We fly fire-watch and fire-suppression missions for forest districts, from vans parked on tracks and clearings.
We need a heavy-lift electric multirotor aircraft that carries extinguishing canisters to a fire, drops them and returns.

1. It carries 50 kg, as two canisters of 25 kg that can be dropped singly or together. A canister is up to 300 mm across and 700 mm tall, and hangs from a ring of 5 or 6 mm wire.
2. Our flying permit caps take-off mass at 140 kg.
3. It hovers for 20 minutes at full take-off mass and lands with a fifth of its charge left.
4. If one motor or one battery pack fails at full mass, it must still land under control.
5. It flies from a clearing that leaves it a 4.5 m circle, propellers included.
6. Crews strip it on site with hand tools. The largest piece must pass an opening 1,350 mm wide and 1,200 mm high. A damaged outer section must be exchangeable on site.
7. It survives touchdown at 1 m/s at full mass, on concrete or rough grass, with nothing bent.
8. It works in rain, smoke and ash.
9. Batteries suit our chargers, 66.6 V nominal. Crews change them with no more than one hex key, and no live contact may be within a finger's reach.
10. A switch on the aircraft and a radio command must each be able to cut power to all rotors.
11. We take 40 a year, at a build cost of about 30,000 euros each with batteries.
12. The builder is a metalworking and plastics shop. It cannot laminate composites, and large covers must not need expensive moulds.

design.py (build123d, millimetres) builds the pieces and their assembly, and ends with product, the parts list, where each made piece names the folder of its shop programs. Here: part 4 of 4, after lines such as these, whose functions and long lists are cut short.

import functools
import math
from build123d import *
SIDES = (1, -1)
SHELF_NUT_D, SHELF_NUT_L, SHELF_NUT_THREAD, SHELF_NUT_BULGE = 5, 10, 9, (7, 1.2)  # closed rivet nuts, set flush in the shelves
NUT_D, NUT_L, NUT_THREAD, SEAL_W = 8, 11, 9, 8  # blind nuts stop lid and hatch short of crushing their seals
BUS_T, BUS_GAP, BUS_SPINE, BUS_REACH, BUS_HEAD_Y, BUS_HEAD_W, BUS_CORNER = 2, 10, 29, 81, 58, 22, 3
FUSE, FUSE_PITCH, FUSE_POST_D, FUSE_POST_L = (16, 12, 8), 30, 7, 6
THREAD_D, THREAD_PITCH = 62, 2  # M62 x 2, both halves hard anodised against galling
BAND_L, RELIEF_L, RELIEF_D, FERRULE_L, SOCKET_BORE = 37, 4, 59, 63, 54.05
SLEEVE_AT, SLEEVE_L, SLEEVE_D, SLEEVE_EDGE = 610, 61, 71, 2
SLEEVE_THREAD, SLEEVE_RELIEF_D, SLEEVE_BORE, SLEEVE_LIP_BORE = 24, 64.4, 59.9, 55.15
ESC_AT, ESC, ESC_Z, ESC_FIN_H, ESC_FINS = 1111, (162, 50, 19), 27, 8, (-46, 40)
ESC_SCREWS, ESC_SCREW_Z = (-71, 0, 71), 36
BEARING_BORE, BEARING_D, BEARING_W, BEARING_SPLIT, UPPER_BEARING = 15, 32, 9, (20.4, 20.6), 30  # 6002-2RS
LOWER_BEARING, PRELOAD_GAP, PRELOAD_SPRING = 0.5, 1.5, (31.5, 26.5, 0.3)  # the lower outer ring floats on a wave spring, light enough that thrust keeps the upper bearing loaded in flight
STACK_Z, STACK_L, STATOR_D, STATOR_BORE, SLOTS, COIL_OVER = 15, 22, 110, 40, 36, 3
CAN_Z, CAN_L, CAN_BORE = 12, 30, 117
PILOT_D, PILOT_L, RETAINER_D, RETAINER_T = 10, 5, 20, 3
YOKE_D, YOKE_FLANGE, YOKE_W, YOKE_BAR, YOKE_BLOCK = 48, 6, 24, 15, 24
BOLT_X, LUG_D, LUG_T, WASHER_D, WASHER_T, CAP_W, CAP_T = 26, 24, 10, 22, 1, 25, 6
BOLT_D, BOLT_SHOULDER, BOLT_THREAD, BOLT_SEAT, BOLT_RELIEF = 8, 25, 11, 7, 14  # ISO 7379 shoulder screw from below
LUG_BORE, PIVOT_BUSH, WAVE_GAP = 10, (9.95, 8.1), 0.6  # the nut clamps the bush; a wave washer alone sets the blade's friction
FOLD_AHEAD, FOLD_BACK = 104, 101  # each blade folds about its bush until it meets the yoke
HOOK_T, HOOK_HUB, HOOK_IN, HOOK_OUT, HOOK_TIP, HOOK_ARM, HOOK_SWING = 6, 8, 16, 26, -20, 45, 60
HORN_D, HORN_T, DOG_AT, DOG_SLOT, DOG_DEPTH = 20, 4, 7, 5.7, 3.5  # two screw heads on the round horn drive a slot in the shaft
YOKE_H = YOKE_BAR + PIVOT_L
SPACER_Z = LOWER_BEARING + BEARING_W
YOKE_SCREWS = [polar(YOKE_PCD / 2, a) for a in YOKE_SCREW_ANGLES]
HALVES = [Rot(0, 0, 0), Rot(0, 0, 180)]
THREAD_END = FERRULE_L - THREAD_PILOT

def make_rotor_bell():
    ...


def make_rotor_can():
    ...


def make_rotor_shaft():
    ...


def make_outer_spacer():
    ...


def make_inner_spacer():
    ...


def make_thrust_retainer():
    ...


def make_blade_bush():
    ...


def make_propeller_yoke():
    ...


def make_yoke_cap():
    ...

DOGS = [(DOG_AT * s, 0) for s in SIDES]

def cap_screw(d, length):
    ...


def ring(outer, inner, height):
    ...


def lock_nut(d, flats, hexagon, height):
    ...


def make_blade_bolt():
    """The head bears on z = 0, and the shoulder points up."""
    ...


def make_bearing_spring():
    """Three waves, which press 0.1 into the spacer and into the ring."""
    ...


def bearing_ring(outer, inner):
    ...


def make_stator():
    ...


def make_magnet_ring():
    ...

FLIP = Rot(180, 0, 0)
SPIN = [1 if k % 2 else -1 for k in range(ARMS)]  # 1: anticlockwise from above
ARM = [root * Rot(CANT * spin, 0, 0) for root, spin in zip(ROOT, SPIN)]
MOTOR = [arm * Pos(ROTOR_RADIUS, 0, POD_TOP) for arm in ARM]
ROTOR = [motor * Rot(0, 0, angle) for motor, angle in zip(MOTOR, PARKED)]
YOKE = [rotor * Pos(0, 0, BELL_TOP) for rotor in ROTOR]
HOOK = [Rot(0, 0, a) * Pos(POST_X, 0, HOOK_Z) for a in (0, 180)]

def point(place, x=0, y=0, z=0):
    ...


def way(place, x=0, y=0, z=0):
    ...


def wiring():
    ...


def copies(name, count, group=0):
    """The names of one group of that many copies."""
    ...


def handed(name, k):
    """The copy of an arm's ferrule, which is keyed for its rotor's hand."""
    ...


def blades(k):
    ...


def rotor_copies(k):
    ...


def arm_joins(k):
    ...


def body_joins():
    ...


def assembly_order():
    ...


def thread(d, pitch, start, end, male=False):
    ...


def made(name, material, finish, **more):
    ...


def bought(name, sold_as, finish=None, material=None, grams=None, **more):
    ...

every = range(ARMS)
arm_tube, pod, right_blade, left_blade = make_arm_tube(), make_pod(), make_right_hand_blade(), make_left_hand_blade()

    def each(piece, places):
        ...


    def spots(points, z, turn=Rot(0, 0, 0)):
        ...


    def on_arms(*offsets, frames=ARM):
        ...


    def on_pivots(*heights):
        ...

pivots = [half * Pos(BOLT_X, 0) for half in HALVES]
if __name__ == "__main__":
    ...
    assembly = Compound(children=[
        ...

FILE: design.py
        *each(make_stator(), on_arms(Pos(0, 0, STACK_Z), frames=MOTOR)),  # Stator
        *each(bearing_ring(BEARING_D, BEARING_SPLIT[1]), on_arms(Pos(0, 0, LOWER_BEARING), Pos(0, 0, UPPER_BEARING), frames=MOTOR)),  # Bearing outer ring
        *each(bearing_ring(BEARING_SPLIT[0], BEARING_BORE), on_arms(Pos(0, 0, LOWER_BEARING), Pos(0, 0, UPPER_BEARING), frames=ROTOR)),  # Bearing inner ring
        *each(make_outer_spacer(), on_arms(Pos(0, 0, SPACER_Z + PRELOAD_GAP), frames=MOTOR)),  # Outer spacer
        *each(make_bearing_spring(), on_arms(Pos(0, 0, SPACER_Z), frames=MOTOR)),  # Bearing spring
        *each(make_inner_spacer(), on_arms(Pos(0, 0, SPACER_Z), frames=ROTOR)),  # Inner spacer
        *each(make_rotor_shaft(), ROTOR),  # Rotor shaft
        *each(make_thrust_retainer(), on_arms(Pos(0, 0, LOWER_BEARING - RETAINER_T), frames=ROTOR)),  # Thrust retainer
        *each(cap_screw(6, 12), on_arms(Pos(0, 0, LOWER_BEARING - RETAINER_T) * FLIP, frames=ROTOR)),  # Retainer screw
        *each(make_rotor_bell(), ROTOR),  # Rotor bell
        *each(make_rotor_can(), on_arms(Pos(0, 0, CAN_Z), frames=ROTOR)),  # Rotor can
        *each(make_magnet_ring(), on_arms(Pos(0, 0, STACK_Z), frames=ROTOR)),  # Magnet ring
        *each(make_propeller_yoke(), YOKE),  # Propeller yoke
        *each(cap_screw(4, 14), on_arms(*spots(YOKE_SCREWS, YOKE_FLANGE), frames=YOKE)),  # Yoke screw
        *each(make_blade_bush(), on_pivots(YOKE_BAR)),  # Blade bush
        *each(ring(WASHER_D, LUG_BORE + 0.2, WASHER_T), on_pivots(YOKE_BAR, YOKE_BAR + WASHER_T + LUG_T)),  # Blade washer
        *each(ring(20, 10.5, 0.5), on_pivots(YOKE_H - WAVE_GAP)),  # Blade spring
        *each(right_blade, on_arms(*[half * Pos(0, 0, YOKE_BAR + WASHER_T + LUG_T / 2) for half in HALVES], frames=YOKE[1::2])),  # Right-hand blade
        *each(left_blade, on_arms(*[half * Pos(0, 0, YOKE_BAR + WASHER_T + LUG_T / 2) for half in HALVES], frames=YOKE[::2])),  # Left-hand blade
        *each(make_yoke_cap(), on_arms(Pos(0, 0, YOKE_H), frames=YOKE)),  # Yoke cap
        *each(make_blade_bolt(), on_pivots(BOLT_SEAT)),  # Blade bolt
        *each(ring(12, 6.4, 1.6), on_pivots(YOKE_H + CAP_T)),  # Blade nut washer
        *each(lock_nut(6, 10, 5.2, 7), on_pivots(YOKE_H + CAP_T + 1.6)),  # Blade nut
    ])

    ALLOY, CARBON, ANODISED, RED, STEEL = "aluminium 6061-T6", "#303035 paint", "#242428 anodised aluminium", "#ee2433 paint", "stainless steel"
    STRONG, BLACK, RUBBER, FOAM = "aluminium 7075-T6", "black plastic", "black rubber", "black foam"
    nut_thread, horn_threads = [thread(5, 0.8, (0, 0, 0), (0, 0, NUT_THREAD))], [thread(3, 0.5, (*dog, 0), (*dog, -HORN_T)) for dog in DOGS]
    root_thread = [thread(THREAD_D, THREAD_PITCH, (0, 0, BAND_L + RELIEF_L), (0, 0, THREAD_END), male=True)]
    servo, motor = "sealed standard-size servo 12 V 7 N m, with round horn", "frameless brushless motor 110 x 22, 36 slots, 42 magnets, 66 V 60 rpm/V"
    product = {
        "name": "Heavy-lift firefighting octocopter",
        "yearly": 40,
        "pieces": {
            **made("Body shell", "PA6", CARBON), **made("Bay rim", "ABS", BLACK), **made("Lid", "ABS", RED), **made("Lid tab", "ABS", RED), **made("Lid gasket", "foam", FOAM),
            **made("Belly hatch", "aluminium 5052-H32", ANODISED), **made("Hatch gasket", "foam", FOAM), **made("Root seal", "foam", FOAM), **made("Pack bumper", "foam", FOAM),
            **made("Floor", STRONG, ANODISED), **made("Deck", STRONG, ANODISED),
            **made("Bulkhead", "aluminium 6063-T6", "aluminium"), **made("Keel", "aluminium 6063-T6", "aluminium"), **made("Girder", "aluminium 6063-T6", "aluminium"),
            **made("Battery wall", "aluminium 5052-H32", ANODISED), **made("Battery pad", "rubber EPDM", RUBBER), **made("Root block", ALLOY, "aluminium"), **made("Spar", ALLOY, "aluminium"),
            **made("Leg hardpoint", ALLOY, "aluminium"), **made("Payload hardpoint", ALLOY, "aluminium"),
            **made("Minus plate", "copper", "copper"), **made("Plus plate", "copper", "copper"), **made("Bus carrier", "PA12", "grey plastic"), **made("Bus guard", "PC", "clear"),
            **made("Avionics tray", ALLOY, ANODISED), **made("Damper", "foam", FOAM), **made("Hub board", "FR4", "green plastic"),
            **made("Foot", "alloy steel 42CrMo4", CARBON), **made("Leg", STRONG, CARBON), **made("Skid", ALLOY, CARBON), **made("Gear spigot", STRONG, "aluminium"),
            **made("Top bar", ALLOY, CARBON), **made("Cross brace", STRONG, CARBON),
            **made("Bar tee", "PA12", BLACK), **made("Brace tee", ALLOY, ANODISED), **made("Right leg socket", ALLOY, ANODISED), **made("Left leg socket", ALLOY, ANODISED),
            **made("Dropper beam", ALLOY, ANODISED), **made("Release body", ALLOY, ANODISED), **made("Release hook", "stainless steel 304", STEEL),
            **made("Hook shaft", "stainless steel 303", STEEL), **made("Servo cover", "PA12", BLACK),
            **made("Root ferrule", ALLOY, ANODISED, threads=root_thread), **made("Left-hand root ferrule", ALLOY, ANODISED, threads=root_thread),
            **made("Arm ferrule", ALLOY, ANODISED), **made("Left-hand arm ferrule", ALLOY, ANODISED), **made("Supply seal", "foam", FOAM), **made("Phase seal", "foam", FOAM),
            **made("Lock sleeve", ALLOY, ANODISED, threads=[thread(THREAD_D, THREAD_PITCH, (0, 0, 0), (0, 0, SLEEVE_THREAD))]),
            **made("Arm tube", ALLOY, CARBON), **made("Red arm tube", ALLOY, RED, folder="arm_tube"), **made("Pod", "PA6-GF30", CARBON), **made("Red pod", "PA6-GF30", RED, folder="pod"),
            **made("Lead bung", "foam", FOAM), **made("Controller saddle", "PA6-GF30", BLACK), **made("Motor seat", ALLOY, ANODISED), **made("Motor base", ALLOY, "#6a6d73 anodised aluminium"), **made("Rotor bell", ALLOY, "#6a6d73 anodised aluminium"),
            **made("Rotor can", "mild steel S235", "black paint"), **made("Rotor shaft", "stainless steel 420", STEEL), **made("Outer spacer", ALLOY, "aluminium"),
            **made("Inner spacer", "stainless steel 303", STEEL), **made("Thrust retainer", "stainless steel 303", STEEL), **made("Blade bush", "stainless steel 303", STEEL),
            **made("Propeller yoke", STRONG, ANODISED), **made("Yoke cap", STRONG, ANODISED),
            **{name: {"bought": size, "finish": STEEL} for name, size in (
                ("Lid screw", "ISO7380 M5x10"), ("Hatch screw", "ISO7380 M5x8"), ("Floor screw", "ISO7380 M5x10"), ("Deck screw", "ISO7380 M5x10"), ("Release screw", "ISO7380 M5x10"),
                ("Hardpoint screw", "ISO7380 M6x12"), ("Dropper screw", "ISO7380 M6x12"), ("Post screw", "ISO7380 M6x12"), ("Board screw", "ISO7380 M3x8"), ("Unit screw", "ISO7380 M4x6"),
                ("Key screw", "ISO7380 M4x16"), ("Controller screw", "ISO7380 M3x8"), ("Leg screw", "ISO4762 M6x20"), ("Motor screw", "ISO4762 M5x12"), ("Retainer screw", "ISO4762 M6x12"),
                ("Yoke screw", "ISO4762 M4x14"), ("Horn screw", "ISO4762 M3x4"), ("Lock screw", "ISO4026 M4x8"), ("Carrier screw", "TAPPING 3.5x9.5"), ("Cover screw", "TAPPING 3.5x9.5"),
                ("Servo screw", "TAPPING 2.9x9.5"), ("Seat screw", "TAPPING 4.2x13"), ("Board standoff", "STANDOFF M3x10"), ("Unit nut", "CLINCH M4"),
                ("Rim screw", "ISO7380 M4x12"), ("Rim nut", "ISO10511 M4"), ("Shelf screw", "ISO7380 M3x8"), ("Plate screw", "TAPPING 3.5x9.5"), ("Guard screw", "TAPPING 3.5x9.5"),
                ("Terminal screw", "ISO7380 M5x10"), ("Bus nut", "CLINCH M5"), ("Blade spring", "DIN137 M10"), ("Blade nut washer", "ISO7089 M6"), ("Blade nut", "ISO7040 M6"),
                *((name, "ISO2338 4x8") for name in ("Block dowel", "Spar pin", "Ferrule pin", "Index pin", "Cuff pin", "Pod pin")), ("Leg pin", "ISO2338 4x36"),
                ("Bearing outer ring", "BEARING 6002"), ("Bearing inner ring", "BEARING 6002"))},
            **bought("Blade bolt", "shoulder screw ISO 7379 8 x 25, M6, class 12.9, zinc flake", "zinc steel", "alloy steel 42CrMo4", 17,
                     threads=[thread(6, 1, (0, 0, BOLT_SHOULDER), (0, 0, BOLT_SHOULDER + BOLT_THREAD), male=True)]),
            **bought("Web rivet", "RIVET 3x3", "aluminium"),
            **bought("Bearing spring", "wave spring washer 26.5 x 31.5 x 0.3, free height 3, 38 N at 1.5", STEEL, "spring steel", 0.5, flexible=True),
            **bought("Hook pin", "slotted spring pin ISO 8752 3 x 16, stainless", STEEL, "stainless spring steel 301", 0.6),
            **bought("O-ring", "ORING 51x2", RUBBER),
            **bought("Lid nut", "blind bonding nut M5, flange 16, stainless", STEEL, "stainless steel 304", 5, threads=nut_thread),
            **bought("Hatch nut", "blind bonding nut M5, flange 23, stainless", STEEL, "stainless steel 304", 6, threads=nut_thread),
            **bought("Shelf nut", "closed-end rivet nut M3, flush head, aluminium", "aluminium", "aluminium 5052-H32", 0.4, set=True, threads=[thread(3, 0.5, (0, 0, 0), (0, 0, -SHELF_NUT_THREAD))]),
            **bought("Lid washer", "nylon finishing washer 5.3 x 18 x 1.5", BLACK, "PA6", 0.4), **bought("Blade washer", "PTFE-faced bronze thrust washer 10.2 x 22 x 1", "bronze", "phosphor bronze", 2.4),
            **bought("Breather", "adhesive membrane vent 19 mm", "white plastic", "PET", 0.2),
            **bought("Arm fuse", "bolt-down fuse 100 V DC 125 A, breaks 20 kA, holes 30 apart", "white plastic", "PA6", 6),
            **bought("Converter fuse", "bolt-down fuse 100 V DC 5 A, breaks 20 kA, holes 30 apart", BLACK, "PA6", 5),
            **bought("Fuse post", "flanged, knurled heat-set insert M5 x 8, brass", "brass", "brass C360", 1.8, threads=[thread(5, 0.8, (0, 0, 0), (0, 0, BUS_T + FUSE_POST_L))]),
            **bought("Power lug", "crimp lug 10 mm2 M5, tinned copper", "nickel", "copper", 4), **bought("Converter lug", "crimp lug 1 mm2 M5, tinned copper", "nickel", "copper", 1.5),
            **bought("Hatch grommet", "rubber grommet for two 3 mm leads in a 14 mm hole", RUBBER, "rubber", 1), **bought("Beam grommet", "rubber grommet for a 14 mm hole", RUBBER, "rubber", 1),
            **bought("Lead grommet", "rubber grommet for a 26 mm hole", RUBBER, "rubber", 2),
            **bought("Shelf grommet", "rubber grommet for a 26 mm hole", RUBBER, "rubber", 2), **bought("Loom grommet", "rubber grommet for a 44 mm hole", RUBBER, "rubber", 3),
            **bought("Hook bush", "plain bearing bush 10 x 12 x 10, bronze", "bronze", "sintered bronze", 3),
            **bought("Battery pack", "lithium battery pack 18S 66.6 V 24 Ah with protection circuit, 200 A fuse, thermistor, gauge on CAN and output switch with stop input", BLACK, "ABS", 7500),
            **bought("Battery strap", "webbing strap 25 mm with cam buckle", "#303034 fabric", "fabric", 30, flexible=True),
            **bought("Battery socket", "finger-proof anti-spark panel socket 2 x 150 A with four signal contacts", "yellow plastic", "PA6", 20),
            **bought("Battery plug", "finger-proof anti-spark plug 2 x 150 A with four signal contacts", "yellow plastic", "PA6", 18),
            **bought("Arm socket", "floating blind-mate socket 2 x 150 A with four signal contacts", BLACK, "PA6", 34), **bought("Arm plug", "blind-mate plug 2 x 150 A with four signal contacts", BLACK, "PA6", 34),
            **bought("Flight controller", "flight controller 5 V 4 W with triple IMU, barometer, two power inputs, two CAN ports and 12 outputs", "#c8ccd2 paint", ALLOY, 110),
            **bought("Converter", "DC converter 30-80 V to 12 V 60 W, short-circuit proof", ANODISED, ALLOY, 85), **bought("Radio", "data and video radio 12 V 6 W", ANODISED, ALLOY, 110),
            **bought("Recorder", "flight data recorder 12 V 1 W", "orange paint", ALLOY, 50), **bought("Vision unit", "stereo vision unit 12 V 4 W", BLACK, "ABS", 70),
            **bought("Satellite antenna", "GNSS receiver with antenna 5 V 0.5 W", "white plastic", "ASA", 55), **bought("Compass", "compass module 5 V 0.1 W", "#38383c plastic", "ASA", 30),
            **bought("Rod antenna", "rod antenna, bulkhead mount", BLACK, "ASA", 25), **bought("Antenna tape", "adhesive tape 18 mm", "#7fd0f0 plastic", "PET", 1, flexible=True),
            **bought("Switch panel", "sealed panel with two two-pole rocker switches, gold contacts, 12 V 5 A: stop and release enable", BLACK, "PC", 20),
            **bought("Servo case", servo, BLACK, ALLOY, 72), **bought("Servo output", servo, "aluminium", ALLOY, 6, threads=horn_threads),
            **bought("Speed controller", "brushless speed controller 18S 120 A with telemetry, potted", ANODISED, ALLOY, 280,
                     threads=[thread(3, 0.5, (x, s * ESC[1] / 2, ESC_SCREW_Z), (x, s * (ESC[1] / 2 - 7), ESC_SCREW_Z)) for x in ESC_SCREWS for s in SIDES]),
            **bought("Stator", motor, "copper", "copper", 680),
            **bought("Magnet ring", motor, "nickel", "mild steel S235", 135),
            **bought("Right-hand blade", "carbon propeller blade 41 x 18 in, anticlockwise", "#3f424c plastic", "carbon fibre", 105),
            **bought("Left-hand blade", "carbon propeller blade 41 x 18 in, clockwise", "#3f424c plastic", "carbon fibre", 105),
        },
        "bodies": {"airframe": ["Body shell-1"], **{f"rotor {k + 1}": rotor_copies(k) for k in every}, **{f"blade {2 * k + j + 1}": [blades(k)[j]] for k in every for j in (0, 1)},
                   **{f"sleeve {k + 1}": [f"Lock sleeve-{k + 1}", f"Lock screw-{k + 1}"] for k in every},
                   **{f"hook {n}": [f"Release hook-{n}", f"Hook shaft-{n}", f"Hook pin-{n}", f"Servo output-{n}", *copies("Horn screw", 2, n - 1)] for n in (1, 2)}},
        # Glue is epoxy between metals, an elastic adhesive on the shell, and foam tape under the flight controller
        "joins": body_joins() + [join for k in every for join in arm_joins(k)],
        "joints": [*({"name": f"rotor {k + 1}", "type": "hinge", "on": "airframe", "moves": f"rotor {k + 1}", "at": point(MOTOR[k]), "axis": way(MOTOR[k], z=1)} for k in every),
                   *({"name": f"fold {2 * k + j + 1}", "type": "hinge", "on": f"rotor {k + 1}", "moves": f"blade {2 * k + j + 1}", "at": point(YOKE[k] * pivots[j], z=YOKE_BAR), "axis": way(YOKE[k], z=SPIN[k]),
                      "range": [-FOLD_BACK, FOLD_AHEAD], "holds_by": [copies("Blade washer", 4, k)[j], blades(k)[j]]} for k in every for j in (0, 1)),
                   *({"name": f"coupling {k + 1}", "type": "screw", "on": "airframe", "moves": f"sleeve {k + 1}", "at": point(ARM[k], SLEEVE_AT), "axis": way(ARM[k], 1), "pitch": THREAD_PITCH,
                      "range": [0, 360 * SLEEVE_THREAD / THREAD_PITCH], "comes_out": True, "holds_by": [f"Lock screw-{k + 1}", handed("Arm ferrule", k)]} for k in every),
                   *({"name": f"release {i + 1}", "type": "hinge", "on": "airframe", "moves": f"hook {i + 1}", "at": point(hook), "axis": way(hook, 1), "range": [0, HOOK_SWING]} for i, hook in enumerate(HOOK))],
        # A rotor gives 177 N for 8.4 N m at 2,300 rpm, and 364 N for 17.3 N m at 3,300 rpm.
        "drives": [*({"joint": f"rotor {k + 1}", "by": [f"Stator-{k + 1}", f"Magnet ring-{k + 1}"], "rated": 9, "peak": 18, "speed": 3300 * 6} for k in every),
                   *({"joint": f"release {n}", "by": [f"Servo case-{n}", f"Servo output-{n}"], "rated": 3.5, "peak": 7, "speed": 200} for n in (1, 2))],
        "tools": [{"on": f"Release hook-{i + 1}", "at": point(hook, z=-HOOK_IN), "payload_kg": 25} for i, hook in enumerate(HOOK)],
        "balances": True,
        # Main rail: six 18S packs in parallel, 66.6 V, 300 A in loaded hover, 880 A peak; each pack's own output switch -> 10 mm2 pair -> shrouded plug -> its own lugs on the plates.
        # Each of the six 150 A plugs carries one pack alone: 50 A in hover, 147 A at peak.
        # Rotors 1-8: plus plate -> 125 A fuse -> 10 mm2 pair -> arm connector -> speed controller (38 A hover, 110 A peak) -> three 6 mm2 phase leads -> stator. No encoders or brakes.
        # Throttles 1-8: each output of the flight controller has its own shielded lead to its speed controller, which sends back speed, current and temperature.
        # 12 V rails, two, with no link between them: plates -> 5 A fuse -> converter, 5 A -> hub board -> a resettable fuse for each of a radio (0.5 A), the vision unit or the
        # recorder (0.3 A, 0.1 A), and a servo (0.4 A under load, 3 A stalled) behind one pole of the release enable switch.
        # 5 V rails, two: each hub board gives 2 A to one input of the flight controller, which with the satellite receivers and the compass takes 1.02 A from either alone.
        # Battery data: each pack reports volts, amps, charge and temperature on its group's CAN line -> hub board -> flight controller, which warns, returns and lands on them.
        # Stop: one pole of the stop switch, or the flight controller on a command over either radio, grounds a group's stop line; its three packs latch their outputs off.
        # Both poles kill the plates, arms and sockets. An open lead stops nothing, and a shorted one costs one group, while the other carries the hover at 100 A a pack.
        # Leads end in latching plugs at the units, and are tied down every 100 mm; those plugs and the ties are not drawn
        "cables": wiring(),
        "order": assembly_order(),
        "show": [{"move": {f"rotor {k + 1}": 720 * SPIN[k] for k in every}, "seconds": 2},
                 {"move": {**{f"rotor {k + 1}": 1800 * SPIN[k] for k in every}, "release 1": HOOK_SWING}, "seconds": 1.5, "steady": True},
                 {"move": {**{f"rotor {k + 1}": 2880 * SPIN[k] for k in every}, "release 2": HOOK_SWING}, "seconds": 1.5, "steady": True},
                 {"move": {**{f"rotor {k + 1}": 3600 * SPIN[k] for k in every}, "release 1": 0, "release 2": 0}, "seconds": 1.5}],
        "carries": [{"on": [f"Release hook-{n}"], "newtons": 245} for n in (1, 2)],
        "spec": {"grams": 88000, "volts": 66.6, "watts": 20000, "loads": [{"on": "Propeller yoke-1", "newtons": 364, "way": way(YOKE[0], z=1), "at": point(YOKE[0], z=YOKE_H)}]},
    }
